We move heavy machines and fabrications between the bays of our customers' works, and we build our own handling equipment. We need an electric rail transfer cart: a low, flat deck that carries its own charge. Forklifts cross the tracks, so a trailing cable or a live rail is ruled out.

One operator walks beside the cart and drives it by radio or by a plug-in hand control. The cart needs its own emergency stop and must halt by itself before the track ends. If it dies on a crossing, one person without tools must be able to free it for towing, and it must hold again when let go. It works indoors, in grinding dust and under dripping roofs.

We need 60 a year, at a build cost of about €30,000 each. Our shop cuts, welds and machines steel. Its laser table takes 3,000 × 1,500 mm, and no machine of ours can take a whole frame.

| Item | Target or limit |
|---|---|
| Payload | 20,000 kg on four equal feet of 200 × 200 mm or more, anywhere on the deck |
| Load's centre | up to 200 mm off the middle lengthwise, centred across |
| Speed, loaded, level track | 20 m/min |
| Running time per charge | 4 h, half of it loaded |
| Supply and drive rating, shared with our other carts | 48 V, 2.2 kW |
| Deck | at least 3,700 × 1,850 mm |
| Overall, doors shut | at most 4,800 × 2,350 mm |
| Height above rail | at most 620 mm |
| Clearance over rail head, wheels apart | at least 40 mm |
| Own mass, slung by crane | at most 6,500 kg |
| Wheel load | at most 90 kN |
| Track (given) | 1,435 mm gauge, 24 kg/m rail, 51 mm head |
| Emergency stop, loaded | within 0.5 m |
| Charging gas, if any | vented to EN 62485-3, deck closed |

---

**What the wheels and the deck must carry**

I allow 5,900 kg for the cart, taken as evenly shared between the wheels, so the loaded total is 25,900 kg. With the load 200 mm off centre on a 2,400 mm wheelbase, one axle takes 20,000 × (0.5 + 200/2,400) + 2,950 = 14,620 kg, or 71.7 kN a wheel. For side thrust at the wheel flange I take a tenth of that, 7.2 kN. Each foot of the load puts 49 kN on 200 × 200 mm. Such a foot may stand on the overhang, at the deck's end or on any cover in the deck.

**Getting 350 mm wheels under a low deck**

Wheels wholly below the beams would leave them at most 235 mm of the 620 mm, since a wheel takes 370 mm over its flange and the deck 15 mm. The bearings would then hang on long brackets that bend under side thrust. I put each wheel inside a box girder instead, between two bearings. The bearing seats lie only 104 mm above the axle, and the deck comes out at 550 mm.

Each girder has two 15 mm webs, 425 mm deep, and 20 mm flanges, with 15 mm ones under the raised ends, all S235. The weak place is the wheel pocket, where there is no bottom flange and the inner web is notched for the axle. A foot at the deck's corner stands 950 mm from the centre line and loads the near girder with 49 kN × (950 + 743) / 1,486 = 56 kN. It stands 800 mm beyond the axle, which gives 45 kN m there. On a section modulus of about 540 cm³ that is 83 MPa, against a yield of 235. The girder is stronger than it needs to be, because the wheel and its boxes set its depth.

Ribs and edge channels carry the overhang. A foot at the edge puts 3.5 kN m on one rib, or 58 MPa at its 155 × 15 mm root. Cross webs, two rectangular tubes and a split middle spine carry the deck between the girders.

Over the cabinet, the deck's front edge has only a 51 mm deep strip of end plate under it, which spans 743 mm. A whole foot at mid-span gives 49 kN × (743 / 4 − 200 / 8) = 7.9 kN m, and the strip alone would see about 1,200 MPa. So a sawn bar, 80 mm wide and 50 mm deep, is welded behind it from girder to girder. Strip and bar together have 39,800 mm³, which makes 198 MPa without the deck plate's help. S235 of that thickness yields at 215 MPa. Two feet side by side make 13.3 kN m and 334 MPa, so the deck plate's share must be worked out, and the bar widened if that falls short. The bar is no deeper than the strip, and over the opening it is welded to the deck only, so the cabinet still slides in.

**A frame that no machine can take**

The deck is three plates of 1,400 × 2,100 mm and each web is two halves, so every laser-cut piece fits the table. At 60 carts a year, laser-cut plate and sawn sections need no dies, and most of the plate is 15 or 20 mm.

The eight bearing seats are milled before welding. After welding, one jig guides the drilling, tapping and reaming of all the seats and of the reducer's two beds. Shim packs of 1 to 7 mm bring the wheels level. A dowel in each seat sets the wheel square, and the bearing box can still find its own place along the axle.

**Wheels and boxes**

The wheels are sand-cast 42CrMo4, quenched and tempered through, with an 82 mm tread for the 51 mm rail head. Under the rated load the contact pressure is about 540 MPa on a flat rail head and higher on a crowned one, so the tread is to be tested. A spherical roller bearing 22216 sits on each side and carries 36 kN of weight. Side thrust at the rail adds 7.2 kN × 175 / 161 = 7.8 kN to one of them, besides the thrust itself. The static rating is 270 kN.

The ductile iron boxes are also sand cast, 480 a year. They bolt up from below, so the cart's weight presses the joint shut and a wheel drops out without opening the frame.

**One motor, two driven wheels**

I take rolling resistance as 3.7 kN, about 1.5 % of the weight, or 650 N m at the axle. Reaching full speed in 3 s raises that to about 1,270 N m, with the motor's own inertia. The 2.2 kW motor gives 14 N m × 82 × 0.85 = 980 N m steadily and twice that to start. At 1,500 rpm the wheels turn at 18.3 rpm, which is 20 m/min.

Two motors would need a second reducer, brake and controller, which would raise the cost. A single through axle would run in four wheel bearings and the reducer's own, and every frame error would bend it. So the axle is two C45 stubs and a middle shaft, joined by bought gear couplings. Their meshes are 239 mm apart and allow 0.75° each, which takes up 3 mm of offset.

The catalogue reducer hangs by two feet from beds under the tubes. The motor flange is the lowest fixed part, 50 mm above the rail.

**Stopping, and being towed**

A spring-applied brake of 20 N m on the motor gives 1,640 N m at the axle, or 9.4 kN at the rail. That slows the loaded cart at 0.36 m/s², so it stops in 0.15 m once the brake bites. The driven wheels then need a friction of 0.085 with the load's centre toward the idle end, or 0.10 if gear losses add to the braking. Oily rails may let them slide. If only one rail is oily, the other wheel's axle takes more than half of the torque, which is to be tested too.

The reducer is rated at 2,500 N m, and gear losses can raise the braking torque. With all its springs, a brake of this size holds 32 N m and could load the reducer with 32 × 82 / 0.85 = 3,090 N m. A tooth broken in an emergency stop would leave the cart without a brake, so I order it with fewer springs, for 20 N m: 20 × 82 / 0.85 = 1,930 N m, which leaves room for a brake that grips harder than its rating. In ordinary stops the controller ramps down in 3 s and the brake falls at rest.

A red T-handle on one girder pulls the brake off through a rod. The link has a slot and can only pull, so the brake returns when the handle is let go. The model has no towing eye yet, and needs one at each end.

A magnetic switch at each end cuts that direction 1 m before the end of travel. The ramp takes 0.5 m.

**Charge, gas and a hatch that carries five tonnes**

Loaded running takes about 36 A and empty running about 8 A. With the controls, two hours of each use about 96 Ah. I choose 24 lead-acid cells of 180 Ah. Lithium would be lighter, but the mass limit doesn't ask for it and it costs more.

The gas leaves under the deck through 20 slots in the rear end plate, 341 cm² in all, against 330 cm² needed at a gassing current of 9 A. Air enters through the far larger open underside. The cross web toward the motor is welded tight.

The battery lies under a hatch of 8 mm plate on eight ribs, 25 × 50 mm. If one rib and its 110 mm strip of plate take a whole foot at mid-span, the stress is 5.16 kN m / 18,900 mm³ = 273 MPa. S235 would yield, so the ribs are S355, which yields at 345 MPa. Two feet abreast on one rib make 416 MPa, so it needs proven help from its neighbours, or more thickness.

**Cabinet and cables**

The switchgear sits in a folded steel cabinet let into the front end, behind a gasketed door and a swinging control panel. A gutter runs round the opening for drips. Motor and battery leads are 16 mm². The battery leads pass the cross webs in a sealed conduit, and cables to the panel hang in slack loops toward its hinge. All stop contacts lie in one series loop, so every stop works in either control mode. A selector chooses radio or plug-in hand control; neither hand unit is in the model yet.

**Assembly and service**

The frame is welded, stress relieved, drilled from the jig and painted. The wired cabinet slides in from the front. Wheels and drive go up from below, then the coupling spacers. The battery is lowered in and plugged in last, before the hatch goes on. The hatch has four screws and a crane eye.

**Check against the brief**

- Payload: missed at the hatch's edge. Elsewhere girders and ribs carry it by calculation. Hatch and front bar carry one foot at mid-span, but not yet two together, which must be settled before release. The deck plate between its beams is to be tested, and above all its front edge over the cabinet. Until that test is passed, no foot may stand there. A foot across the hatch's edge needs packing, for the hatch stands 8 mm above the deck. It must lie flush instead, with its screw heads sunk; how its rim then rests and sheds drips, and how much lower the battery must sit, has to be worked out. The model below has neither that flush hatch nor the folding ring that I call for under height, and both must be in it before I release it.
- Load's centre and wheel load: met on level track, at 71.7 kN against 90. The wheels have no springs, so the track twist that brings one to 90 kN is to be worked out, and uneven track is to be tested.
- Speed: 20 m/min, met by calculation.
- Running time: met by calculation at 96 of 180 Ah. Four hours fully loaded would take about 152 Ah.
- Supply and drive: 48 V and 2.2 kW, met.
- Deck: 4,200 × 2,100 mm against 3,700 × 1,850, met.
- Overall: 4,282 × 2,100 mm over knob and switch bracket, against 4,800 × 2,350, met.
- Height: deck 550, hatch 558, crane eye 604 mm against 620, met. The eye must be unscrewed before a load stands over it. Since a forgotten eye could tip the load, a lifting ring that folds down below the hatch's top must replace it. Its pocket takes away plate beside the two middle ribs, so their stress must be worked out again.
- Clearance: 50 mm against 40, met.
- Own mass: 5,900 kg estimated against 6,500, to be weighed. It hangs from four 4 t hoist rings.
- Track: wheels set for it, met.
- Emergency stop: about 0.30 m with the brake's delay, to be tested.
- Gas: 341 cm² of outlet against 330, met only with a charger that gasses at 9 A or less. The flow under the deck is to be tested.
- Hand release, halting before the track's end, dust and drips: to be tested.
- Towing and hand control: open until a towing eye at each end and both hand units are in the model.
- Cost: not costed, so the €30,000 stays open until parts and labour are priced. The single drive, lead-acid cells, catalogue reducer and couplings, and plain plate serve it.

Topping up the cells means lifting the hatch off by crane. I accept that for a hatch that carries load.

design.py (build123d, millimetres) builds the pieces and their assembly, and ends with product, the parts list, where each made piece names the folder of its shop programs. Its other words: bodies: what moves as one, the first standing still; joins: how the copies of a body hold; joints: a tree, each at 0 in the pose drawn; after: joints that move first; holds_by: the pair that keeps a setting, or hand, or load; loose: taken away before the rest moves; stops: copies that meet at the end of a range; couples: gears, screws, belts and cables; followers: pushed along until they touch; rolls: how it runs on the floor; springs: their two ends; cables: drawn only; order: each copy with the way it comes from, and how far; show: about six seconds of the product at work; comes_out: pulls right out; along: threaded on before the wire is fixed; carries: the load of its use; yearly: how many are made in a year; spec: the ratings, loads, sizes and flows of such a product; drives: what moves each axis; tools: tool points with their payload; unit: two parts of one bought reducer or screw. Part 1 of 4:

FILE: design.py
"""Battery rail transfer cart, 20 t: a welded deck on two box girders, with two wheels inside each girder."""

import math

from build123d import *


# ---- Track and main sizes. Heights are from the tips of the wheel flanges, which reach FLANGE_H below the rail head.
FLANGE_H = 20
DECK_L, DECK_W, DECK_Z = 4200, 2100, FLANGE_H + 550
GAUGE, RAIL_HEAD = 1435, 51  # standard gauge on 24 kg/m rail
RAIL_Y = (GAUGE + RAIL_HEAD) / 2
AXLE_X = 1200  # the axles stand behind the discs on the girders
WHEEL_D = 350
AXLE_Z = FLANGE_H + WHEEL_D / 2
PAYLOAD_KG = 20000
SIDES = (-1, 1)
CORNERS = [(sx, sy) for sx in SIDES for sy in SIDES]
CLEAR = {3: 3.4, 4: 4.5, 5: 5.5, 6: 6.6, 8: 9, 10: 11, 12: 13.5, 20: 22}  # ISO 273 clearance holes
WASHER = {6: (6.4, 12, 1.6), 10: (10.5, 20, 2), 12: (13, 24, 2.5), 20: (21, 37, 3)}  # ISO 7089: bore, outside, thickness
PITCH = {3: 0.5, 4: 0.7, 5: 0.8, 6: 1, 8: 1.25, 10: 1.5, 12: 1.75, 20: 2.5, 24: 3}

# ---- Deck and hatch
PLATE, FLANGE_T = 15, 20
UNDER_Z = DECK_Z - PLATE
DECK_PLATE_L = DECK_L / 3  # three plates, butt welded and ground flush, to suit the 3000 x 1500 table
BEVEL, ROOT_FACE = 30, 2  # edges of butt joints; the weld that fills them and is ground flush is left out
LIP = 8  # of the deck over bands and end plates
HATCH_X, HATCH_L, HATCH_W, HATCH_T = -375, 960, 640, 8
OPENING_L, OPENING_W = 900, 580
HATCH_SCREWS = [(sx * 465, sy * 275) for sx, sy in CORNERS]
HATCH_SCREW_M, HATCH_SCREW_L, HATCH_SCREW_HOLE, HATCH_SCREW_TURNS = 8, 20, 10, 10
HATCH_RIBS, HATCH_RIB_PITCH, HATCH_RIB_H, HATCH_RIB_T = 8, 110, 50, 25
HATCH_RIB_XS = [(k - (HATCH_RIBS - 1) / 2) * HATCH_RIB_PITCH for k in range(HATCH_RIBS)]
HATCH_PLAY, GUIDE_IN, GUIDE_H, HATCH_BAR_Y = 4, 15, 30, 200  # ribs and bars end in a taper that leads the hatch home
HATCH_BAR_X = HATCH_RIB_XS[-1] + HATCH_RIB_T / 2
LEDGE_L, LEDGE_W, LEDGE_T = 830, 50, 20  # the ribs stand on two ledges
BOSS_D, BOSS_H, BOSS_NECK, NECK_PLAY, EYE_M = 45, 20, 20, 0.5, 10  # the neck comes up through the hatch, under the eye's collar
EYE_UP, EYE_BORE, EYE_WIRE, EYE_SHANK = 23, 25, 10, 17  # DIN 580 M10
LIFT_X, LIFT_Y, LIFT_D, LIFT_H, LIFT_NECK, LIFT_M = DECK_PLATE_L, 937, 70, 30, 40, 24  # flush sockets for four 4 t swivel hoist rings, by which the cart is slung

# ---- Girders, ribs, bands and end plates
END_T = PLATE
END_X = DECK_L / 2 - LIP  # outer face of an end plate
FRAME_X = END_X - END_T
EDGE_Y = DECK_W / 2 - LIP
END_FOOT_Y, END_FOOT_Z = 840, 120
FRONT_BAR_W, FRONT_BAR_H = 80, 50  # behind the strip of end plate over the cabinet, and no deeper than it
BAND_H, BAND_W, BAND_T = 100, 50, 6
BAND_Z = UNDER_Z - BAND_H
GIRDER_IN = 246  # between the webs; 10 mm clear of each bearing cover
GIRDER_OUT_Y, GIRDER_IN_Y = RAIL_Y + GIRDER_IN / 2 + PLATE, RAIL_Y - GIRDER_IN / 2 - PLATE
GIRDER_Z, KNEE_X, TAPER = 130, 1660, 19
TIP_Z = GIRDER_Z + (FRAME_X - KNEE_X) * math.tan(math.radians(TAPER))
WELD_LAND = 15  # the webs reach this far past the bottom flanges, for their fillets
ROOM_LOW_Z, ROOM_TOP_Z = GIRDER_Z + WELD_LAND + FLANGE_T, UNDER_Z - FLANGE_T
DISC_D, DISC_T, DISC_Z, DISC_HOLE, DISC_BEVEL = 215, 12, 230, 80, 6
AXLE_NOTCH = 150
POCKET = 270  # from an axle to the ribs and diaphragms on either side of its wheel
BAY_X, POCKET_IN_X, POCKET_OUT_X, BULKHEAD_X = 420, AXLE_X - POCKET, AXLE_X + POCKET, 1830
DIAPHRAGM_XS = (-POCKET_OUT_X, -POCKET_IN_X, -BAY_X, 0, BAY_X, POCKET_IN_X, POCKET_OUT_X)
RIB_XS = (-BULKHEAD_X, *DIAPHRAGM_XS, BULKHEAD_X)
RIB_Z, RIB_TIP = 400, 3
SNIPE, FLANGE_LAP = 20, 20  # corner cuts that clear the long seams; a flange's reach past its diaphragm
KNEE_R = 40  # bend of the end flange
TOP_FLANGE_L = 2 * (POCKET_OUT_X + FLANGE_LAP)
TOP_END_L = FRAME_X - TOP_FLANGE_L / 2
END_FLANGE_FLAT = KNEE_X - POCKET_OUT_X + FLANGE_LAP
END_FLANGE_SLOPE = 440
END_FLANGE_Z = ROOM_LOW_Z - PLATE
END_DIAPHRAGM_Z = END_FLANGE_Z + PLATE / math.cos(math.radians(TAPER)) + (BULKHEAD_X + PLATE / 2 - KNEE_X) * math.tan(math.radians(TAPER))

# ---- Members between the girders, all
DEEP_XS, SHALLOW_XS = (-POCKET_IN_X, BAY_X, POCKET_IN_X), (-POCKET_OUT_X, POCKET_OUT_X)
DEEP_Z, SHALLOW_Z, BULKHEAD_Z, CROSS_FLANGE_W = GIRDER_Z + FLANGE_T, 355, 170, 200
VENT_W, VENT_H, VENT_R = 170, 105, 20  # the cells' gas runs under the deck to the rear end, away from the motor; EN 62485-3 asks 330 cm2 at 9 A
GRILLE_SLOTS, GRILLE_PITCH, GRILLE_W, GRILLE_H, GRILLE_DOWN = 20, 50, 16, 110, 15
STRINGER_H, STRINGER_W, STRINGER_T, STRINGER_R, STRINGER_Y, STRINGER_PLAY = 150, 100, 10, 20, 350, 1
CAP_T, CAP_IN = 6, 5
STRINGER_END_X = BULKHEAD_X - PLATE / 2
STRINGER_Z = UNDER_Z - STRINGER_H / 2
FRONT_SPINE_L = STRINGER_END_X - POCKET_IN_X + FLANGE_LAP
REAR_SPINE_X = HATCH_X + HATCH_L / 2 - 10
REAR_SPINE_L = STRINGER_END_X - REAR_SPINE_X
KNEE_XS, KNEE_LOW_Z = (-BAY_X, 0), 250
BEARER_Y, BEARER_L, BEARER_X = 140, POCKET_IN_X + BAY_X + CROSS_FLANGE_W, (BAY_X - POCKET_IN_X) / 2
CONDUIT_D, CONDUIT_T, CONDUIT_L, CONDUIT_X, CONDUIT_Y, CONDUIT_Z, CONDUIT_PLAY = 50, 3, 790, -1690, 240, 440, 0.5
CONDUIT_LEADS, CONDUIT_SQUEEZE = 16, 1.2  # between its two leads; of its rubber bushes
SLEEVE_D, SLEEVE_T, SLEEVE_L, SLEEVE_Y, SLEEVE_Z = 22, 2, 310, 545, 235  # guards the limit switches' cords
SIGNAL_HOLE_D, SIGNAL_HOLE_Y, SIGNAL_HOLE_Z = 40, 490, 320

# ---- Wheelset
TREAD_OUT, FLANGE_ROOT, FLANGE_TIP, FLANGE_BACK, FLANGE_R = 54, -28, -34, -56, 6
HUB_HALF, HUB_R, WEB_HALF, WEB_IN_R, WEB_OUT_R, RIM_R, WEB_FILLET = 43, 72, 26, 76, 136, 142, 10
WHEEL_BORE, WHEEL_PRESS, SPACER_PRESS, KEYWAY_R = 90, 0.08, 0.05, 0.5
COLLAR_D, JOURNAL_D, JOURNAL_PRESS, SHAFT_D, SHAFT_PLAY = 100, 80, 0.02, 70, 0.02
BEARING_D, BEARING_W, BEARING_AT = 140, 33, 64  # spherical roller bearing 22216
CLIP_AT = BEARING_AT + BEARING_W
CLIP_SLOT, JOURNAL_GROOVE, SHAFT_GROOVE = 2.65, 76.5, 67  # DIN 471
JOURNAL_END = 105
# The middle shaft runs in the reducer's bearings. A spacer gear coupling joins it to each stub axle and passes torque only: its two meshes, 239 apart, take 3 mm of offset.
MIDDLE_JOINT_Y, STUB_JOINT_Y, COUPLING_L, COUPLING_D, COUPLING_T, COUPLING_HUB = 253, 400, 83, 178, 20, 92
COUPLING_BORE, COUPLING_PRESS, COUPLING_PCD, COUPLING_BOLTS, COUPLING_SEAT = 60, 0.04, 150, 6, 80
COUPLING_SPAN, COUPLING_TUBE, COUPLING_SPIGOT, COUPLING_SPIGOT_PLAY = STUB_JOINT_Y - MIDDLE_JOINT_Y, 96, 2.5, 0.04  # the spacer's spigots centre both sleeves
HUB_KEY_AT = COUPLING_L - COUPLING_SEAT / 2
BARREL_D, BARREL_END, BARREL_WALL, TEETH_D, TEETH_FROM, TEETH_TO = 118, 70, 10, 104, 38, 54
STUB_SHOULDER, MIDDLE_SHOULDER = STUB_JOINT_Y + COUPLING_L - RAIL_Y, MIDDLE_JOINT_Y - COUPLING_L
STUB_END, MIDDLE_HALF = STUB_SHOULDER - COUPLING_SEAT, MIDDLE_SHOULDER + COUPLING_SEAT
WHEEL_KEY, HUB_KEY, DRIVE_KEY = (25, 14, 70, 9, 5.4), (18, 11, 70, 7, 4.4), (20, 12, 160, 7.5, 4.9)  # DIN 6885: width, height, length, depth in shaft, in hub
LEAD = 1  # lead-in chamfers

# ---- Bearing box and its covers
BOX_R, BOX_T, BOX_BOSS_D, BOX_L, BOX_DRAFT, BOX_FILLET, BOX_ROUND = 92, 43, 160, 57, 2, 10, 3
FOOT_TOP, FOOT_UNDER, FOOT_PAD, FOOT_PAD_FROM, FOOT_L, FOOT_BOLT, FOOT_BOLT_Z = 100, 59, 62, 103, 310, 125, -20
BOX_STOCK = 4
SHIM_L, SHIM_W, SHIM_T = 300, 40, 4  # as drawn; packs of 1 to 7, in steps of 0.1, bring the eight boxes and the reducer into one plane
BOX_FIT, SEAL_D, SEAL_W, SEAL_LIP, SEAL_LIP_D = 0.03, 120, 12, 3, 106  # this seal faces the wheel, so that old grease can get out
COVER_D, COVER_T, COVER_PCD, COVER_SCREWS, COVER_CSK, COVER_TAP = 180, 8, 158, 4, 18, 18
SPIGOT_L, SPIGOT_PLAY, SPIGOT_BORE, COVER_RECESS = 7.7, 0.1, 126, 2
COVER_BOSS_D, COVER_BOSS_Z, COVER_SEAL_D, COVER_SEAL_W, COVER_THROAT, NIPPLE_R = 130, 15, 90, 10, 76, 56
SEAT_T, SEAT_L, SEAT_PLAY, SEAT_TAP = 60, 420, 1.2, 48  # one jig, squared on the welded frame, drills and reams all eight seats and both reducer beds; the stops lead a box onto its dowel
# A dowel in each seat (ISO 8734) stands in a slot across the box's foot: the wheel lies square within 0.9 mrad at every refitting, and the box finds its own place along the axle.
DOWEL_D, DOWEL_L, DOWEL_OUT, DOWEL_AT, DOWEL_PRESS, DOWEL_PLAY = 16, 40, 14, 70, 0.012, 0.04
DOWEL_IN, DOWEL_HOLE = DOWEL_L - DOWEL_OUT, DOWEL_D - 0.02  # reamed P7
BOX_STOP_L, BOX_STOP_H, BOX_STOP_LEAD = 40, 20, 5
TIE_X = SEAT_L / 2 - WELD_LAND - PLATE / 2
SEAT_Z = AXLE_Z + FOOT_TOP + SHIM_T
SEAT_AT = (GIRDER_IN - SEAT_T) / 2
SEAT_BOLT_OFF = SEAT_AT - JOURNAL_END - FOOT_BOLT_Z

# ---- Drive
STAGES = ((3, 68, 16, -70, -14), (2, 75, 17, -8, 32), (2, 70, 16, 38, 68))  # module, teeth of wheel and pinion, from, to
DRIVE_Y = -45  # off the middle, so that motor and brake come off in place
CENTRES = [sum(m * (wheel + pinion) / 2 for m, wheel, pinion, _, _ in STAGES[:k]) for k in range(4)]
MOTOR_AT = CENTRES[3]
CASE_R, CASE_HALF, CASE_WALL, CASE_ROOM, CASE_BOSS_D, CASE_BOSS, ADAPTER_Z = 120, 95, 12, 73, 130, 110, 150
QUILL_D, QUILL_HALF, COUNTER_D, COUNTER_HALF, INPUT_D, INPUT_RACE_D, INPUT_RACE_W, INPUT_RACE_Z, GEAR_PLAY = 95, 115, 30, 88, 45, 75, 16, 115, 0.1
MOTOR_FLANGE_D, MOTOR_FLANGE_T, MOTOR_SPIGOT, MOTOR_PCD, MOTOR_SHAFT, MOTOR_SHAFT_L = 250, 14, 180, 215, 28, 60  # IEC flange FF215
MOTOR_D, MOTOR_L, MOTOR_TAIL, MOTOR_BOX_X, MOTOR_EXITS = 180, 340, 25, 136, (95, 130, 165)
# The reducer hangs by its two feet from two beds under the stringers, on the bearing boxes' bolts, shims and dowels; a brake stop puts 5 kN on a foot.
BED_L, BED_W, BED_T = 2 * STRINGER_Y + STRINGER_W, 80, 50
BED_Z = UNDER_Z - STRINGER_H - BED_T
CASE_FEET, CASE_FOOT_W, CASE_FOOT_T, CASE_RIB_T, CASE_RIB_AT, CASE_DOWEL_PLAY = (-90, 460), 70, FOOT_TOP - FOOT_PAD, 20, 60, 0.1
CASE_FOOT_TOP = BED_Z - SHIM_T - AXLE_Z
# A pull rod leads the brake's hand release out through the far girder. The brake is off only while the handle is held; a spring takes the rod back.
RELEASE_AT, RELEASE_TRAVEL, RELEASE_PLAY, ROD_D, ROD_HOLE, ROD_M, ROD_TAP = 190, 33, 4, 16, 17, 10, 20  # the play at the lever takes up the welded frame's scatter
RELEASE_X = AXLE_X + MOTOR_AT + RELEASE_AT
ROD_STOP_D, ROD_STOP_T, ROD_SPRING_D, ROD_SPRING_WIRE, ROD_SPRING_COILS, ROD_SPRING_FREE = 20, 1.5, 25, 1.8, 8, 72
HANDLE_HUB, HANDLE_OUT, HANDLE_D, HANDLE_L, HANDLE_STUD = 25, 50, 20, 100, 17
LINK_T, LINK_W, LINK_L, LINK_OFF, LINK_REACH, LINK_SLOT_L, LINK_SLOT_W = 4, 34, 73, 24, 62, 45, 18  # the slot only pulls, so the rod at rest can't hold the brake off

# ---- Battery, all
CELL_L, CELL_W, CELL_H, CELL_POST_Y, CELL_POST_D, CELL_POST_H = 65, 198, 340, 55, 20, 22  # DIN traction cell, 3 plates
FILLER_D, FILLER_H, POST_LUG_T = 36, 30, 3
CELLS_A_ROW, CELL_GAP = 12, 0.5
TRAY_T, TRAY_END_T, TRAY_H, TRAY_EAR, TRAY_R, TRAY_HOLE = 4, 8, 300, 36, 5, 13.5
TRAY_IN_L, TRAY_IN_W = CELLS_A_ROW * (CELL_L + CELL_GAP), 2 * (CELL_W + CELL_GAP) + 2 * TRAY_R
TRAY_L = TRAY_IN_L + 2 * TRAY_END_T + 2 * TRAY_EAR
TRAY_BOLT_X = TRAY_L / 2 - TRAY_EAR / 2
TRAY_EYE_X, TRAY_EYE_Z, TRAY_EYE_D, TRAY_EYE_TOP, TRAY_EYE_W, TRAY_EYE_LAP = 220, 357, 25, 385, 60, 70
CELL_Z = GIRDER_Z + TRAY_T
CELL_XS = [HATCH_X + (k - (CELLS_A_ROW - 1) / 2) * (CELL_L + CELL_GAP) for k in range(CELLS_A_ROW)]
CELL_Y = (CELL_W + CELL_GAP) / 2
SHELF_W, SHELF_L, SHELF_T, FUSE_AT = TRAY_END_T + TRAY_EAR, 210, 6, (-4, 45)  # the main fuse stands beside the plus post
LID_T, LID_W, LID_H, LID_PLAY = 3, 342, 40, 2  # 3.6 over the post screws, 6 under the hatch's ribs
SHELF_X, PILLAR_X, PILLAR_Y, PILLAR_AF, PILLAR_TAP = (TRAY_IN_L + SHELF_W) / 2, 423, 85, 15, 14
PILLAR_H = TRAY_T + CELL_H + LID_H - LID_T - TRAY_H - SHELF_T
PILLARS = [(-PILLAR_X, -PILLAR_Y), (PILLAR_X, -PILLAR_Y), (PILLAR_X, PILLAR_Y)]  # the fuse has the fourth corner
BATTERY_SOCKET_X, BATTERY_SOCKET_Z, BATTERY_PLUG_L = -643, 445, 80
PLUG_ARM_L, PLUG_ARM_W, PLUG_ARM_T, PLUG_BARB, PLUG_BARB_L = 20, 12, 2.5, 0.6, 4  # the battery plug latches in its socket

# ---- Cabinet. Seen from its front: x to the right, y up, z out of its face.
CAB_W, CAB_H, CAB_Z, CAB_BORDER = 740, 330, 337, 25
CAB_D, SHEET, SHEET_R, CAB_FRAME_T = 256, 2, 2, 3
CAB_FACE_X = -BULKHEAD_X - PLATE / 2 - CAB_D
CAB_PLAY, CAB_GAP_BELOW = 1.5, 9
DOOR_GAP = 2
DOOR_W, DOOR_H = (CAB_W - 2 * CAB_BORDER - 3 * DOOR_GAP) / 2, CAB_H - 2 * CAB_BORDER - 2 * DOOR_GAP
DOOR_X = (DOOR_W + DOOR_GAP) / 2
DOOR_D, PIVOT_IN, PIN_D, PIN_L, PIN_RIDGE, HINGE_T, PIN_ACCESS = 22, 12, 8, 16, 0.1, 8, 10
HINGE_WASHER_T, HINGE_PLAY, LATCH_PLAY, TONGUE_T = 1.6, 1, 0.6, 4
HINGE_GAPS = (HINGE_WASHER_T, HINGE_WASHER_T + HINGE_PLAY)  # below and above the door
PIVOT_X = DOOR_X + DOOR_W / 2 - PIVOT_IN
DOOR_SWING = 98.7
LATCH_AT, LATCH_W, LATCH_H, LATCH_RISE = (28, -22), 28, 92, 20  # its plate's middle lies LATCH_RISE above the barrel
DISCONNECT_AT, SELECTOR_AT, STOP_AT, SOCKET_AT, GAUGE_AT = (-280, 30), (-195, 30), (-110, 30), (-225, -39), (-140, -39)
BUTTON_HOLE, SOCKET_HOLE, GAUGE_HOLE = 22.3, 24.3, 52.3  # IEC 60947 buttons, 24 mm socket, 52 mm instrument
BARREL_L, COLLAR_FROM = 14, 8  # a contact block goes onto its button's barrel, behind the panel nut
DISCONNECT_DEPTH, SELECTOR_DEPTH, STOP_DEPTH, SOCKET_DEPTH, GAUGE_DEPTH = 85, 45, 47, 18, 48
DISCONNECT_TRAVEL, STOP_TRAVEL = 8, 5
SEAL_X, SEAL_Y, RAIL_DEPTH = 311, 112, 30  # a gutter runs round the opening behind the leaves, and its lip presses into their gaskets
GASKET_W, GASKET_T, GASKET_SQUEEZE, STRIP_W, STRIP_T = 20, 10, 3, 12, 3
RAIL_BACK = RAIL_DEPTH + SHEET
RAIL_LIP = RAIL_DEPTH - GASKET_T + GASKET_SQUEEZE
MEETING_Y = SEAL_Y + (SHEET - GASKET_W) / 2  # the flanges where the leaves meet end at the gaskets
KEEPER_W, KEEPER_T, KEEPER_L, KEEPER_SCREW_Y = 20, 6, 274, 127
CATCH_L = (KEEPER_W + DOOR_GAP) / 2
TONGUE_AT, TONGUE_L, TONGUE_W, TONGUE_RAMP = RAIL_BACK + KEEPER_T + LATCH_PLAY, 30, 20, 3  # the ramp draws the door in against its gasket
CAB_BOLTS = [(sx * 215, sy * 135) for sx, sy in CORNERS]
GLAND_XS, GLAND_YS, GLAND_HOLE, GLAND_ROOM = (-260, -310), (23, -22, -67, -112), 20.3, 25
GLANDS = [(x, y) for x in GLAND_XS for y in GLAND_YS]
BACK_X, BACK_W, BACK_H, BACK_T, BACK_POST, BACK_POST_D = 65, 540, 216, 4, 12, 7.1
BACK_POSTS = [(x, side * 95) for x in (-190, 295) for side in SIDES]
BACK_Z = -CAB_D + BACK_POST + BACK_T
CLINCH_D, GEAR_FOOT_T = 8.7, 4
AERIAL_X, AERIAL_IN, AERIAL_HOLE, AERIAL_L = 100, 120, 6.6, 55  # it hangs under the cabinet's floor, behind the end plate
# Switchgear on the backplate: middle, and M4 screws from that middle
GEAR = {
    "controller": ((-70, -40), [(sx * 90, sy * 48) for sx, sy in CORNERS]),
    "contactor": ((-130, 65), [(-38, 0), (38, 0)]),
    "fuse": ((-15, 70), [(-48, 0), (48, 0)]),
    "converter": ((95, -55), [(-44, 0), (44, 0)]),
    "receiver": ((100, 50), [(0, -44), (0, 44)]),
    "charge fuse": ((235, -70), [(-38, 0), (38, 0)]),
}
GEAR_SCREWS = [(x + u, y + v) for (x, y), holes in GEAR.values() for u, v in holes]
BOARD_AT, BOARD_L, BOARD_W, BOARD_T, BOARD_POST, BOARD_HOLE = (231, 27), 170, 110, 1.6, 10, 3.2
BOARD_HOLES = [(k * (BOARD_L / 2 - 5), side * (BOARD_W / 2 - 5)) for k in (-1, 0, 1) for side in SIDES]
PLUG_Y, PLUG_H, PLUG_PITCH = 46, 12, 5.08  # keyed plugs on the board
BOARD_PLUGS = {"supply": (-66, -PLUG_Y), "pendant": (-31, -PLUG_Y), "radio": (31, -PLUG_Y), "charger": (66, -PLUG_Y), "stop": (62, -23),
               "contactor": (-63, PLUG_Y), "motor": (-37, PLUG_Y), "alarm": (-15, PLUG_Y), "controller": (26, PLUG_Y), "limit": (61, PLUG_Y)}

# ---- Fittings on the ends
PORT_Y, PORT_Z, PORT_W, PORT_H = 495, 380, 35, 85  # slot for the charger's plug
CHARGE_L, CHARGE_W, CHARGE_H, CHARGE_SUNK, CHARGE_LUG_L, CHARGE_LUG_T = 108, 33, 70, 3, 80, 8
CHARGE_SCREWS = [(50, side * 17.5) for side in SIDES]  # behind the end plate
POLE_L, POLE_W, POLE_H, POLE_PLAY = 30, 29, 13, 0.2  # sockets of a connector
ALARM_D, ALARM_L, ALARM_AT, ALARM_Z = 116, 65, 490, 450
ALARM_SCREWS = [(side * 20, 0) for side in SIDES]
DATA_Y, DATA_Z, DATA_W, DATA_H, DATA_T = -435, 452, 115, 92, 1
BRACKET_Y, BRACKET_Z, BRACKET_W, BRACKET_OUT, BRACKET_H, BRACKET_T = 850, 140, 65, 40, 225, 3
BRACKET_SCREW_IN, BRACKET_SCREW_ZS, SENSOR_OUT, SENSOR_SCREW_ZS = 38, (53, 88), 22, (30, 145)
BRACKET_SET = 8  # its slots set the switch this far up or down
MAGNET_H, MAGNET_GAP = 60, 40  # a floor magnet's top over the rail head, 23 under the bearing boxes; from there to the switch, whose range is 60
SENSOR_W, SENSOR_L, SENSOR_FROM = 26, 190, FLANGE_H + MAGNET_H + MAGNET_GAP - BRACKET_Z
LIMIT_GLAND_Y, LIMIT_GLAND_Z, LIMIT_GLAND_M = 905, 375, 12

# ---- Cables: 16 mm2 core or the charging cord; 6 mm2 core or a cord of up to 7 x 0.5 or 9 x 0.25 mm2; a cord of up to 3 x 0.5 mm2
POWER, CORD, SIGNAL, WIRE = 9, 6, 4, 3

LOW, HIGH = (Align.CENTER, Align.CENTER, Align.MIN), (Align.CENTER, Align.CENTER, Align.MAX)


def outline(points):
    """A sketch through (x, y) or (x, y, corner radius)."""
    with BuildSketch() as sketch:
        with BuildLine():
            Polyline(*[p[:2] for p in points], close=True)
        make_face()
        for x, y, radius in (p for p in points if len(p) == 3):
            fillet(sketch.vertices().sort_by_distance((x, y, 0))[0], radius)
    return sketch.sketch


def mirrored(points):
    """A whole outline from its right half."""
    return points + [(-p[0], *p[1:]) for p in reversed(points)]


def circle_of(diameter, count, start):
    return [(diameter / 2 * math.cos(a), diameter / 2 * math.sin(a)) for a in (math.radians(start + 360 * k / count) for k in range(count))]


def plate(sketch, thickness):
    """A cut plate, with z = 0 in the middle of its thickness."""
    with BuildPart() as part:
        extrude(sketch, amount=thickness / 2, both=True)
    return part.part


def rectangular_plate(length, width, thickness):
    with BuildSketch() as flat:
        Rectangle(length, width)
    return plate(flat.sketch, thickness)


def turned(profile):
    """A round piece about z, from its half section in (radius, z)."""
    with BuildPart() as part:
        with BuildSketch(Plane.XZ):
            add(outline(profile))
        revolve(axis=Axis.Z)
    return part.part


def folded_u(width, depth, thickness, radius):
    """Section of a sheet folded to a U: its back on y = 0, its legs toward +y."""
    inner = width / 2 - thickness
    return outline(mirrored([(width / 2, 0, radius + thickness), (width / 2, depth), (inner, depth), (inner, thickness, radius)]))


def butt_ends(length, root_z, face_z, *ends):
    """Bevels on these ends of a plate: x of the edge, the way that the metal lies, z of the root and of the face."""
    return [(end * length / 2, -end, root_z, face_z) for end in ends]


def bevelled(flat, thickness, bevels):
    with BuildPart() as part:
        extrude(flat, amount=thickness / 2, both=True)
        for x, way, root_z, face_z in bevels:
            with BuildSketch(Plane.XZ):
                add(outline([(x, root_z), (x + way * abs(face_z - root_z) * math.tan(math.radians(BEVEL)), face_z), (x, face_z)]))
            extrude(amount=DECK_W, both=True, mode=Mode.SUBTRACT)
    return part.part


# ======== Deck and hatch

# The three plates are welded upside down on the bench, then turned for a sealing run.
DECK_BEVELS = {place: butt_ends(DECK_PLATE_L, PLATE / 2 - ROOT_FACE, -PLATE / 2, *ends) for place, ends in ((-1, [1]), (0, SIDES), (1, [-1]))}


def deck_outline(place):
    """The front (-1), middle (0) or rear (1) plate."""
    with BuildSketch() as flat:
        Rectangle(DECK_PLATE_L, DECK_W)
        with Locations((HATCH_X - place * DECK_PLATE_L, 0)):
            Rectangle(OPENING_L, OPENING_W, mode=Mode.SUBTRACT)
        with Locations(*[(sx * LIFT_X - place * DECK_PLATE_L, sy * LIFT_Y) for sx, sy in CORNERS]):
            Circle((LIFT_NECK + NECK_PLAY) / 2, mode=Mode.SUBTRACT)
    return flat.sketch


def deck_taps(place):
    """The hatch's screws that go into this plate."""
    spots = [(HATCH_X + x - place * DECK_PLATE_L, y) for x, y in HATCH_SCREWS]
    return [(x, y) for x, y in spots if abs(x) < DECK_PLATE_L / 2]


def deck_plate(place):
    with BuildPart() as deck:
        add(bevelled(deck_outline(place), PLATE, DECK_BEVELS[place]))
        for at in deck_taps(place):
            with Locations(at):
                Hole(HATCH_SCREW_M / 2)
    return deck.part


def make_front_deck():
    return deck_plate(-1)


def make_middle_deck():
    return deck_plate(0)


def make_rear_deck():
    return deck_plate(1)


def make_hatch():
    with BuildSketch() as flat:
        RectangleRounded(HATCH_L, HATCH_W, 5)
        Circle((BOSS_NECK + NECK_PLAY) / 2, mode=Mode.SUBTRACT)
        with Locations(*HATCH_SCREWS):
            Circle(HATCH_SCREW_HOLE / 2, mode=Mode.SUBTRACT)
    return plate(flat.sketch, HATCH_T)


def guide_end(x):
    """The tapered end of a rib or bar, which hangs from y = 0."""
    return [(x, 0), (x, GUIDE_H - HATCH_RIB_H), (x - GUIDE_IN, -HATCH_RIB_H)]


def make_hatch_bar():
    """Runs from the outermost rib to the end of the opening."""
    return plate(outline([(HATCH_BAR_X, 0), *guide_end(OPENING_L / 2 - HATCH_PLAY), (HATCH_BAR_X, -HATCH_RIB_H)]), HATCH_T)


def make_hatch_rib():
    return plate(outline(mirrored(guide_end(OPENING_W / 2 - HATCH_PLAY))), HATCH_RIB_T)


def make_hatch_ledge():
    """Gauged from the top of its stringer, so that the ribs and the hatch's rim bear together."""
    with BuildPart() as bar:
        Box(LEDGE_L, LEDGE_W, LEDGE_T)
    return bar.part


def tapped_boss(diameter, height, neck, plate_t, m):
    """Lies under a plate, with its neck up through it."""
    with BuildPart() as boss:
        Cylinder(diameter / 2, height, align=HIGH)
        Cylinder(neck / 2, plate_t - NECK_PLAY, align=LOW)
        chamfer(boss.edges().group_by(Axis.Z)[-1], LEAD)
        Hole(m / 2)
    return boss.part


def make_hatch_boss():
    return tapped_boss(BOSS_D, BOSS_H, BOSS_NECK, HATCH_T, EYE_M)


def make_lifting_boss():
    return tapped_boss(LIFT_D, LIFT_H, LIFT_NECK, PLATE, LIFT_M)


# ======== Girders. Upright plates are drawn with y as the height.

def web_outline():
    # Half a web: the halves are butt welded behind the middle rib to suit the 3000 mm table
    return outline([(0, GIRDER_Z), (KNEE_X, GIRDER_Z), (FRAME_X, TIP_Z), (FRAME_X, UNDER_Z), (0, UNDER_Z)])


WEB_BEVELS = [(0, 1, side * ROOT_FACE / 2, side * PLATE / 2) for side in SIDES]  # a double V


def outer_web_outline():
    with BuildSketch() as flat:
        add(web_outline())
        with Locations((AXLE_X, AXLE_Z)):
            Circle(DISC_HOLE / 2, mode=Mode.SUBTRACT)
    return flat.sketch


def make_outer_web():
    return bevelled(outer_web_outline(), PLATE, WEB_BEVELS)


def release_web_outline():
    with BuildSketch() as flat:
        add(outer_web_outline())
        with Locations((RELEASE_X, AXLE_Z)):
            Circle(ROD_HOLE / 2, mode=Mode.SUBTRACT)
    return flat.sketch


def make_release_web():
    """The far girder's front outer web, through which the brake's pull rod comes out."""
    return bevelled(release_web_outline(), PLATE, WEB_BEVELS)


def inner_web_outline():
    with BuildSketch() as flat:
        add(web_outline())
        with Locations((RELEASE_X, AXLE_Z)):  # guides the brake's pull rod; at the other corners it airs the girder's end
            Circle(ROD_HOLE / 2, mode=Mode.SUBTRACT)
        with Locations((AXLE_X, 0)):  # the axle comes up into this notch
            SlotCenterToCenter(2 * AXLE_Z, AXLE_NOTCH, rotation=90, mode=Mode.SUBTRACT)
    return flat.sketch


def make_inner_web():
    return bevelled(inner_web_outline(), PLATE, WEB_BEVELS)


def disc_outline():
    with BuildSketch() as flat:
        with Locations((0, DISC_Z - AXLE_Z)):
            Circle(DISC_D / 2)
        Circle(DISC_HOLE / 2, mode=Mode.SUBTRACT)
    return flat.sketch


def make_axle_disc():
    """Doubles the web where the axle end is reached for greasing; its bevelled rim runs out into its fillet weld."""
    with BuildPart() as disc:
        extrude(disc_outline(), amount=DISC_T / 2, both=True)
        chamfer(disc.faces().sort_by(Axis.Z)[-1].outer_wire().edges(), DISC_BEVEL)
    return disc.part


TOP_FLANGE_BEVELS = butt_ends(TOP_FLANGE_L, ROOT_FACE - FLANGE_T / 2, FLANGE_T / 2, *SIDES)
TOP_END_BEVELS = butt_ends(TOP_END_L, ROOT_FACE - FLANGE_T / 2, FLANGE_T / 2, -1)


def flange_outline(length):
    with BuildSketch() as flat:
        Rectangle(length, GIRDER_IN)
    return flat.sketch


def make_top_flange():
    return bevelled(flange_outline(TOP_FLANGE_L), FLANGE_T, TOP_FLANGE_BEVELS)


def make_top_flange_end():
    return bevelled(flange_outline(TOP_END_L), FLANGE_T, TOP_END_BEVELS)


def make_bottom_flange():
    return plate(flange_outline(2 * (POCKET_IN_X + FLANGE_LAP)), FLANGE_T)


def make_end_flange():
    cos, sin = math.cos(math.radians(TAPER)), math.sin(math.radians(TAPER))
    tip = (END_FLANGE_SLOPE * cos, END_FLANGE_SLOPE * sin)
    section = outline([(-END_FLANGE_FLAT, 0), (0, 0, KNEE_R + PLATE), tip, (tip[0] - PLATE * sin, tip[1] + PLATE * cos),
                       (-PLATE * math.tan(math.radians(TAPER / 2)), PLATE, KNEE_R), (-END_FLANGE_FLAT, PLATE)])
    with BuildPart() as flange:
        with BuildSketch(Plane.XZ):
            add(section)
        extrude(amount=GIRDER_IN / 2, both=True)
    return flange.part


def diaphragm(low_z, width=GIRDER_IN):
    with BuildSketch() as flat:
        with Locations((0, (low_z + ROOM_TOP_Z) / 2)):
            Rectangle(width, ROOM_TOP_Z - low_z)
        chamfer(flat.vertices(), SNIPE)
    return plate(flat.sketch, PLATE)


def make_diaphragm():
    return diaphragm(ROOM_LOW_Z)


def make_end_diaphragm():
    return diaphragm(END_DIAPHRAGM_Z)


def make_seat_tie():
    """Stands between a wheel's two seats, so that both webs share the thrust of its flange."""
    return diaphragm(SEAT_Z, GIRDER_IN - 2 * SEAT_T)


def make_box_stop():
    """Hangs from a seat, with its face x = 0 toward the foot of the bearing box."""
    return plate(outline([(0, 0), (BOX_STOP_L, 0), (BOX_STOP_L, -BOX_STOP_H), (BOX_STOP_LEAD, -BOX_STOP_H), (0, BOX_STOP_LEAD - BOX_STOP_H)]), FLANGE_T)


def make_bearing_seat():
    """y = 0 is the face on which a bearing box's shim bears."""
    with BuildPart() as seat:
        Box(SEAT_L, ROOM_TOP_Z - SEAT_Z, SEAT_T, align=(Align.CENTER, Align.MIN, Align.CENTER))
        with Locations(*[Location((side * FOOT_BOLT, 0, SEAT_BOLT_OFF), (90, 0, 0)) for side in SIDES]):
            Cylinder(10, SEAT_TAP, align=HIGH, mode=Mode.SUBTRACT)  # M20
            Cylinder((20 - PITCH[20]) / 2, SEAT_TAP + 3 * PITCH[20], align=HIGH, mode=Mode.SUBTRACT)
        with Locations(Location((DOWEL_AT, 0, SEAT_BOLT_OFF), (90, 0, 0))):
            CounterSinkHole(DOWEL_HOLE / 2, DOWEL_D / 2 + LEAD, DOWEL_IN + LEAD, 90)
    return seat.part


def make_rib():
    """Carries the overhang; the edge band sits in its notch."""
    mouth, tip = EDGE_Y - BAND_W, EDGE_Y - PLATE
    return plate(outline([(GIRDER_OUT_Y, RIB_Z), (tip, BAND_Z - RIB_TIP), (tip, BAND_Z), (mouth, BAND_Z), (mouth, UNDER_Z), (GIRDER_OUT_Y, UNDER_Z)]), PLATE)


def channel(length):
    """Channel along x, its back on z = 0."""
    with BuildPart() as bar:
        Box(length, BAND_H, BAND_W, align=LOW)
        with Locations((0, 0, BAND_T)):
            Box(length, BAND_H - 2 * BAND_T, BAND_W, align=LOW, mode=Mode.SUBTRACT)
    return bar.part


def make_edge_band():
    return channel(2 * FRAME_X)


def end_outline():
    return outline(mirrored([(END_FOOT_Y, END_FOOT_Z), (EDGE_Y, BAND_Z), (EDGE_Y, UNDER_Z)]))


END_TAPS = [(BRACKET_Y - BRACKET_SCREW_IN, BRACKET_Z + z, 6, PITCH[6]) for z in BRACKET_SCREW_ZS] + [(LIMIT_GLAND_Y, LIMIT_GLAND_Z, LIMIT_GLAND_M, 1.5)]


def end_plate(flat):
    with BuildPart() as end:
        extrude(flat, amount=END_T / 2, both=True)
        for y, z, thread, _ in END_TAPS:
            with Locations((y, z)):
                Hole(thread / 2)
    return end.part


def rear_end_outline():
    with BuildSketch() as flat:
        add(end_outline())
        with Locations((0, UNDER_Z - GRILLE_DOWN - GRILLE_H / 2)), GridLocations(GRILLE_PITCH, 0, GRILLE_SLOTS, 1):  # outlet of the battery's vent
            SlotOverall(GRILLE_H, GRILLE_W, rotation=90, mode=Mode.SUBTRACT)
    return flat.sketch


def make_rear_end_plate():
    return end_plate(rear_end_outline())


def front_end_outline():
    with BuildSketch() as flat:
        add(end_outline())
        with Locations((0, CAB_Z + (CAB_PLAY - CAB_GAP_BELOW) / 2)):
            Rectangle(CAB_W + 2 * CAB_PLAY, CAB_H + CAB_PLAY + CAB_GAP_BELOW, mode=Mode.SUBTRACT)
        with Locations((PORT_Y, PORT_Z)):
            Rectangle(PORT_W, PORT_H, mode=Mode.SUBTRACT)
    return flat.sketch


def make_front_end_plate():
    return end_plate(front_end_outline())


def make_front_bar():
    """Carries the deck's front edge over the cabinet; over the opening it is welded to the deck only, so that the cabinet slides in."""
    return rectangular_plate(FRONT_BAR_W, 2 * GIRDER_IN_Y, FRONT_BAR_H)


def charge_lug_outline():
    return outline([(0, -PORT_H / 2), (CHARGE_LUG_L, -PORT_H / 2, 10), (CHARGE_LUG_L, PORT_H / 2, 10), (0, PORT_H / 2)])


def make_charge_lug():
    """Carries a connector: the charger's beside its slot, the battery's on a stringer."""
    with BuildPart() as lug:
        extrude(charge_lug_outline(), amount=CHARGE_LUG_T / 2, both=True)
        with Locations(*CHARGE_SCREWS):
            Hole(3)  # M6
    return lug.part


# ======== Members between the girders

def vents():
    """Two notches under the deck, on either side of the spine."""
    with BuildSketch() as notches:
        with Locations(*[(side * STRINGER_Y / 2, UNDER_Z) for side in SIDES]):
            RectangleRounded(VENT_W, 2 * VENT_H, VENT_R)
    return notches.sketch


def cross_web(low_z, vented):
    with BuildSketch() as flat:
        with Locations((0, (low_z + UNDER_Z) / 2)):
            Rectangle(2 * GIRDER_IN_Y, UNDER_Z - low_z)
        with Locations(*[(y, UNDER_Z) for y in (-STRINGER_Y, 0, STRINGER_Y)]):
            RectangleRounded(STRINGER_W + 2 * STRINGER_PLAY, 2 * STRINGER_H, STRINGER_R, mode=Mode.SUBTRACT)
        if vented:
            add(vents(), mode=Mode.SUBTRACT)
        else:
            with Locations((CONDUIT_Y, CONDUIT_Z + CONDUIT_PLAY)):  # the conduit lies on this hole's floor
                Circle(CONDUIT_D / 2 + CONDUIT_PLAY, mode=Mode.SUBTRACT)
    return plate(flat.sketch, PLATE)


def make_deep_cross_web():
    """Welded tight all round, it keeps the cells' gas from the motor."""
    return cross_web(DEEP_Z, False)


def make_shallow_cross_web():
    return cross_web(SHALLOW_Z, False)


def make_vented_deep_web():
    return cross_web(DEEP_Z, True)


def make_vented_shallow_web():
    return cross_web(SHALLOW_Z, True)


def make_cross_flange():
    return rectangular_plate(CROSS_FLANGE_W, 2 * GIRDER_IN_Y, FLANGE_T)


def bulkhead_outline():
    return outline(mirrored([(GIRDER_IN_Y, BULKHEAD_Z), (GIRDER_IN_Y, UNDER_Z)]))


def make_rear_bulkhead():
    with BuildSketch() as flat:
        add(bulkhead_outline())
        add(vents(), mode=Mode.SUBTRACT)
    return plate(flat.sketch, PLATE)


def front_bulkhead_outline():
    with BuildSketch() as flat:
        add(bulkhead_outline())
        with Locations((-sum(GLAND_XS) / 2, CAB_Z + (GLAND_YS[0] + GLAND_YS[-1]) / 2)):  # the cabinet's glands look through here
            RectangleRounded(GLAND_XS[0] - GLAND_XS[1] + 2 * GLAND_ROOM, GLAND_YS[0] - GLAND_YS[-1] + 2 * GLAND_ROOM, 15, mode=Mode.SUBTRACT)
        with Locations((SIGNAL_HOLE_Y, SIGNAL_HOLE_Z)):
            Circle(SIGNAL_HOLE_D / 2, mode=Mode.SUBTRACT)
    return flat.sketch


BULKHEAD_HOLES = [(x, CAB_Z + y) for x, y in CAB_BOLTS] + [(ALARM_AT + x, ALARM_Z + y) for x, y in ALARM_SCREWS]


def make_front_bulkhead():
    with BuildPart() as bulkhead:
        extrude(front_bulkhead_outline(), amount=PLATE / 2, both=True)
        with Locations(*BULKHEAD_HOLES):
            Hole(CLEAR[6] / 2)
    return bulkhead.part


def box_section(length):
    with BuildPart() as bar:
        with BuildSketch(Plane.YZ):
            RectangleRounded(STRINGER_W, STRINGER_H, STRINGER_R)
            RectangleRounded(STRINGER_W - 2 * STRINGER_T, STRINGER_H - 2 * STRINGER_T, STRINGER_R - STRINGER_T, mode=Mode.SUBTRACT)
        extrude(amount=length / 2, both=True)
    return bar.part


def make_stringer():
    return box_section(2 * STRINGER_END_X)


def make_front_spine():
    return box_section(FRONT_SPINE_L)


def make_spine_cap():
    """Keeps the battery's fumes out of a spine."""
    with BuildSketch() as flat:
        RectangleRounded(STRINGER_W - 2 * CAP_IN, STRINGER_H - 2 * CAP_IN, STRINGER_R - CAP_IN)
    return plate(flat.sketch, CAP_T)


def make_rear_spine():
    return box_section(REAR_SPINE_L)


def make_knee():
    """Ties a stringer to its girder beside the battery."""
    inner = STRINGER_Y + STRINGER_W / 2
    return plate(outline([(inner, UNDER_Z - STRINGER_H), (GIRDER_IN_Y, KNEE_LOW_Z), (GIRDER_IN_Y, UNDER_Z), (inner, UNDER_Z)]), PLATE)


BEARER_HOLES = [HATCH_X - BEARER_X + side * TRAY_BOLT_X for side in SIDES]


def make_battery_bearer():
    with BuildPart() as bearer:
        add(channel(BEARER_L))
        with Locations(*[(x, 0) for x in BEARER_HOLES]):
            Hole(CLEAR[10] / 2)
    return bearer.part


def tube(diameter, wall, length):
    with BuildPart() as pipe:
        Cylinder(diameter / 2, length, align=LOW)
        Hole(diameter / 2 - wall)
    return pipe.part


def make_conduit():
    return tube(CONDUIT_D, CONDUIT_T, CONDUIT_L)


def make_cable_sleeve():
    return tube(SLEEVE_D, SLEEVE_T, SLEEVE_L)


BED_BOLTS, BED_DOWEL = [(0, DRIVE_Y + side * FOOT_BOLT) for side in SIDES], (0, DRIVE_Y - DOWEL_AT)


def make_reducer_bed():
    """Lies across the cart, under both stringers and the spine."""
    with BuildPart() as bed:
        Box(BED_W, BED_L, BED_T)
        with Locations(*BED_BOLTS):
            Hole(10)  # M20
        with Locations(Location((*BED_DOWEL, -BED_T / 2), (180, 0, 0))):
            CounterSinkHole(DOWEL_HOLE / 2, DOWEL_D / 2 + LEAD, DOWEL_IN + LEAD, 90)
    return bed.part


# ======== Wheelset. Round pieces lie along z, with their keyways toward +x.

WHEEL_TYRE = [(WHEEL_D / 2, TREAD_OUT, 4), (WHEEL_D / 2, FLANGE_ROOT, FLANGE_R), (WHEEL_D / 2 + FLANGE_H, FLANGE_TIP, FLANGE_R), (WHEEL_D / 2 + FLANGE_H, FLANGE_BACK, FLANGE_R)]
WHEEL_OUTER_DISH = [(HUB_R, HUB_HALF), (WEB_IN_R, WEB_HALF, WEB_FILLET), (WEB_OUT_R, WEB_HALF, WEB_FILLET), (RIM_R, TREAD_OUT)]
WHEEL_INNER_DISH = [(RIM_R, FLANGE_BACK), (WEB_OUT_R, -WEB_HALF, WEB_FILLET), (WEB_IN_R, -WEB_HALF, WEB_FILLET), (HUB_R, -HUB_HALF)]


def bore_of(diameter, low, high):
    """A bore with a lead-in at both mouths, from low to high."""
    r = diameter / 2
    return [(r + LEAD, low), (r, low + LEAD), (r, high - LEAD), (r + LEAD, high)]


def hub_keyway(bore, key, length):
    with BuildPart() as slot:
        Box(bore / 2 + key[4], key[0], length, align=(Align.MIN, Align.CENTER, Align.CENTER))
        fillet(slot.edges().filter_by(Axis.Z), KEYWAY_R)
    return slot.part


def shaft_keyway(diameter, key, z):
    with BuildPart() as slot:
        with BuildSketch(Plane.YZ.offset(diameter / 2 - key[3])):
            with Locations((0, z)):
                SlotOverall(key[2], key[0], rotation=90)
        extrude(amount=key[1])
    return slot.part


def make_wheel():
    with BuildPart() as wheel:
        add(turned(bore_of(WHEEL_BORE, -HUB_HALF, HUB_HALF) + WHEEL_OUTER_DISH + WHEEL_TYRE + WHEEL_INNER_DISH))
        add(hub_keyway(WHEEL_BORE, WHEEL_KEY, 2 * HUB_HALF), mode=Mode.SUBTRACT)
    return wheel.part


def step_up(diameter, z, way):
    """The chamfered start of a shaft's step at z; the step runs on toward way."""
    return [(diameter / 2 - LEAD, z), (diameter / 2, z + way * LEAD)]


JOURNAL_FIT, WHEEL_FIT, COUPLING_FIT, SHAFT_FIT = JOURNAL_D + JOURNAL_PRESS, WHEEL_BORE + WHEEL_PRESS, COUPLING_BORE + COUPLING_PRESS, SHAFT_D - SHAFT_PLAY
# Each half runs from its end to the collar.
STUB_OUTER = [*step_up(JOURNAL_FIT, JOURNAL_END, -1), (JOURNAL_FIT / 2, HUB_HALF - 0.5), *step_up(WHEEL_FIT, HUB_HALF - 0.5, -1), (WHEEL_FIT / 2, -HUB_HALF), *step_up(COLLAR_D, -HUB_HALF, -1)]
IDLE_INNER = [*step_up(JOURNAL_FIT, -JOURNAL_END, 1), (JOURNAL_FIT / 2, -BEARING_AT), *step_up(COLLAR_D, -BEARING_AT, 1)]
STUB_INNER = [*step_up(COUPLING_FIT, STUB_END, 1), (COUPLING_FIT / 2, STUB_SHOULDER), *step_up(SHAFT_FIT, STUB_SHOULDER, 1), (SHAFT_FIT / 2, -JOURNAL_END), *IDLE_INNER]
STUB_HUB_KEY, MIDDLE_HUB_KEY = STUB_JOINT_Y + HUB_KEY_AT - RAIL_Y, MIDDLE_JOINT_Y - HUB_KEY_AT

MIDDLE_END = [*step_up(COUPLING_FIT, MIDDLE_HALF, -1), (COUPLING_FIT / 2, MIDDLE_SHOULDER), *step_up(SHAFT_FIT, MIDDLE_SHOULDER, -1)]


def clip_grooves(diameter, groove, at):
    with BuildPart() as rings:
        with Locations(*[(0, 0, side * (at + CLIP_SLOT / 2)) for side in SIDES]):
            Cylinder(diameter / 2 + 1, CLIP_SLOT)
            Cylinder(groove / 2, CLIP_SLOT, mode=Mode.SUBTRACT)
    return rings.part


def wheel_axle(inner):
    with BuildPart() as axle:
        add(turned([(0, JOURNAL_END), *STUB_OUTER, *inner[::-1], (0, inner[0][1])]))
        add(clip_grooves(JOURNAL_D, JOURNAL_GROOVE, CLIP_AT), mode=Mode.SUBTRACT)
        add(shaft_keyway(WHEEL_BORE, WHEEL_KEY, 0), mode=Mode.SUBTRACT)
    return axle.part


def make_idle_axle():
    return wheel_axle(IDLE_INNER)


def make_stub_axle():
    with BuildPart() as axle:
        add(wheel_axle(STUB_INNER))
        add(shaft_keyway(COUPLING_BORE, HUB_KEY, STUB_HUB_KEY), mode=Mode.SUBTRACT)
    return axle.part


SHAFT_KEYWAYS = [(-MIDDLE_HUB_KEY, COUPLING_BORE, HUB_KEY), (DRIVE_Y, SHAFT_D, DRIVE_KEY), (MIDDLE_HUB_KEY, COUPLING_BORE, HUB_KEY)]


def make_drive_shaft():
    with BuildPart() as shaft:
        add(turned([(0, MIDDLE_HALF), *MIDDLE_END, *[(r, -z) for r, z in MIDDLE_END[::-1]], (0, -MIDDLE_HALF)]))
        with Locations((0, 0, DRIVE_Y)):
            add(clip_grooves(SHAFT_D, SHAFT_GROOVE, QUILL_HALF), mode=Mode.SUBTRACT)
        for z, diameter, key in SHAFT_KEYWAYS:
            add(shaft_keyway(diameter, key, z), mode=Mode.SUBTRACT)
    return shaft.part


SPACER_L, SPACER_BORE = BEARING_AT - HUB_HALF, JOURNAL_FIT - SPACER_PRESS


def make_spacer():
    """Shrunk on the journal; it holds the wheel against its collar, and is the outer seal's running face."""
    return turned(bore_of(SPACER_BORE, 0, SPACER_L) + step_up(COLLAR_D, SPACER_L, -1) + step_up(COLLAR_D, 0, 1)[::-1])


BOX_SHOULDER = BEARING_AT - JOURNAL_END
BOX_BORE = [(BEARING_D / 2 + LEAD, 0), ((BEARING_D + BOX_FIT) / 2, -LEAD), ((BEARING_D + BOX_FIT) / 2, BOX_SHOULDER), (SEAL_D / 2 + LEAD, BOX_SHOULDER), (SEAL_D / 2, BOX_SHOULDER - LEAD),
            (SEAL_D / 2, SEAL_LIP - BOX_L), (SEAL_LIP_D / 2, SEAL_LIP - BOX_L), (SEAL_LIP_D / 2, -BOX_L)]
COVER_HOLES = circle_of(COVER_PCD, COVER_SCREWS, 45)


def box_casting(stock=0):
    """The drafted body of a bearing box, its foot toward +x; stock is added on the joint face."""
    grow = stock * math.tan(math.radians(BOX_DRAFT))
    top, end, under, r = FOOT_TOP + BOX_STOCK + grow, FOOT_L / 2 + BOX_STOCK + grow, FOOT_UNDER - grow, BOX_R + grow
    with BuildPart() as body:
        with BuildSketch(Plane.XY.offset(stock)) as flat:
            with BuildLine():
                Polyline((0, -r), (under, -r), (under, -end), (top, -end), (top, end), (under, end), (under, r), (0, r))
                ThreePointArc((0, r), (-r, 0), (0, -r))
            make_face()
            fillet([v for v in flat.vertices() if abs(v.X - under) < 0.01 and abs(abs(v.Y) - r) < 0.01], BOX_FILLET)
        extrude(amount=-BOX_T - stock, taper=BOX_DRAFT)
        fillet(body.edges().group_by(Axis.Z)[0], BOX_ROUND)
        add(turned([(0, -BOX_L), (BOX_BOSS_D / 2, -BOX_L, BOX_ROUND), (BOX_BOSS_D / 2 + 0.5, -BOX_T, BOX_ROUND), (BOX_BOSS_D / 2 + BOX_ROUND + 1, -BOX_T), (BOX_BOSS_D / 2, 1 - BOX_T), (0, 1 - BOX_T)]))
    return body.part


def make_bearing_box():
    with BuildPart() as box:
        add(box_casting())
        with Locations((FOOT_TOP, 0, 0)):
            Box(FOOT_TOP + BOX_R + 1, FOOT_L, 3 * BOX_L, align=(Align.MAX, Align.CENTER, Align.CENTER), mode=Mode.INTERSECT)
        with Locations(*[(FOOT_PAD, side * (FOOT_PAD_FROM + FOOT_L / 2), 0) for side in SIDES]):  # faces for the bolts' washers
            Box(FOOT_PAD, FOOT_L, 2 * BOX_L, align=(Align.MAX, Align.CENTER, Align.CENTER), mode=Mode.SUBTRACT)
        add(turned([(0, 0), *BOX_BORE, (0, -BOX_L)]), mode=Mode.SUBTRACT)
        with Locations(*[Location((FOOT_TOP, side * FOOT_BOLT, FOOT_BOLT_Z), (0, 90, 0)) for side in SIDES]):
            Hole(CLEAR[20] / 2, FOOT_TOP - FOOT_UNDER)
        with BuildSketch(Plane((FOOT_TOP, DOWEL_AT, 0), (0, 1, 0), (0, 0, 1))):  # the dowel's slot
            half = (DOWEL_D + DOWEL_PLAY) / 2
            add(outline(mirrored([(half + LEAD, 0), (half, LEAD), (half, DOWEL_OUT)])))
        extrude(amount=BOX_L, both=True, mode=Mode.SUBTRACT)
        with Locations(*COVER_HOLES):
            Hole(4, COVER_TAP)  # M8
            Hole((8 - PITCH[8]) / 2, COVER_TAP + 3 * PITCH[8])
    return box.part


def make_shim():
    with BuildSketch() as flat:
        RectangleRounded(SHIM_W, SHIM_L, 3)
        with Locations(*[(0, side * FOOT_BOLT) for side in SIDES]):
            Circle(CLEAR[20] / 2, mode=Mode.SUBTRACT)
        with Locations((0, DOWEL_AT)):
            Circle(DOWEL_D / 2 + LEAD, mode=Mode.SUBTRACT)
    return plate(flat.sketch, SHIM_T)


COVER_SPIGOT = [*step_up(BEARING_D - SPIGOT_PLAY, -SPIGOT_L, 1), ((BEARING_D - SPIGOT_PLAY) / 2, 0), (COVER_D / 2, 0)]
COVER_INSIDE = [(SPIGOT_BORE / 2, COVER_RECESS), (SPIGOT_BORE / 2, -SPIGOT_L)]
COVER_BOSS = [*step_up(COVER_BOSS_D, COVER_BOSS_Z, -1), (COVER_BOSS_D / 2, COVER_T)]
COVER_SEAL_Z = COVER_BOSS_Z - COVER_SEAL_W
COVER_POCKET = [(COVER_SEAL_D / 2 + LEAD, COVER_BOSS_Z), (COVER_SEAL_D / 2, COVER_BOSS_Z - LEAD), (COVER_SEAL_D / 2, COVER_SEAL_Z), (COVER_THROAT / 2, COVER_SEAL_Z), (COVER_THROAT / 2, COVER_RECESS)]


def cover(middle, nipple_r):
    with BuildPart() as part:
        add(turned(COVER_INSIDE + COVER_SPIGOT + step_up(COVER_D, COVER_T, -1)[::-1] + middle))
        with Locations(*[(x, y, COVER_T) for x, y in COVER_HOLES]):
            CounterSinkHole(CLEAR[8] / 2, COVER_CSK / 2, counter_sink_angle=90)
        with Locations((-nipple_r, 0)):
            Hole(3)  # M6 grease nipple
    return part.part


def make_blind_cover():
    return cover([(0, COVER_T), (0, COVER_RECESS)], 0)


def make_open_cover():
    return cover(COVER_BOSS[::-1] + COVER_POCKET, NIPPLE_R)


# ======== Battery tray

TRAY_HOLES = [(sx * TRAY_BOLT_X, sy * BEARER_Y) for sx, sy in CORNERS]


def make_tray_eye():
    """Lapped on a side wall; a crane's hook goes in above the cells, outside the post cover's skirt."""
    with BuildSketch() as flat:
        add(outline(mirrored([(TRAY_EYE_W / 2, TRAY_H - TRAY_EYE_LAP), (TRAY_EYE_W / 2, TRAY_EYE_TOP, 20)])))
        with Locations((0, TRAY_EYE_Z)):
            Circle(TRAY_EYE_D / 2, mode=Mode.SUBTRACT)
    return plate(flat.sketch, TRAY_END_T)


def make_battery_tray():
    with BuildPart() as tray:
        with BuildSketch(Plane.YZ):
            add(folded_u(TRAY_IN_W + 2 * TRAY_T, TRAY_H, TRAY_T, TRAY_R))
        extrude(amount=TRAY_L / 2, both=True)
        with Locations(*TRAY_HOLES):
            Hole(TRAY_HOLE / 2)
    return tray.part


def make_tray_end():
    return plate(outline(mirrored([(TRAY_IN_W / 2, TRAY_T, TRAY_R), (TRAY_IN_W / 2, TRAY_H)])), TRAY_END_T)


def lid_outline(width):
    """With a tongue over each shelf, and a hole over each filler cap, by which the cell is topped up."""
    with BuildSketch() as flat:
        Rectangle(TRAY_IN_L, width)
        RectangleRounded(TRAY_L, SHELF_L, 10)
        with Locations(*[(x, -y) for x, y in PILLARS]):
            Circle((CLEAR[6] + LID_PLAY) / 2, mode=Mode.SUBTRACT)
        with Locations(*[(x - HATCH_X, row * CELL_Y) for x in CELL_XS for row in SIDES]):
            Circle((FILLER_D + LID_PLAY) / 2, mode=Mode.SUBTRACT)
    return flat.sketch
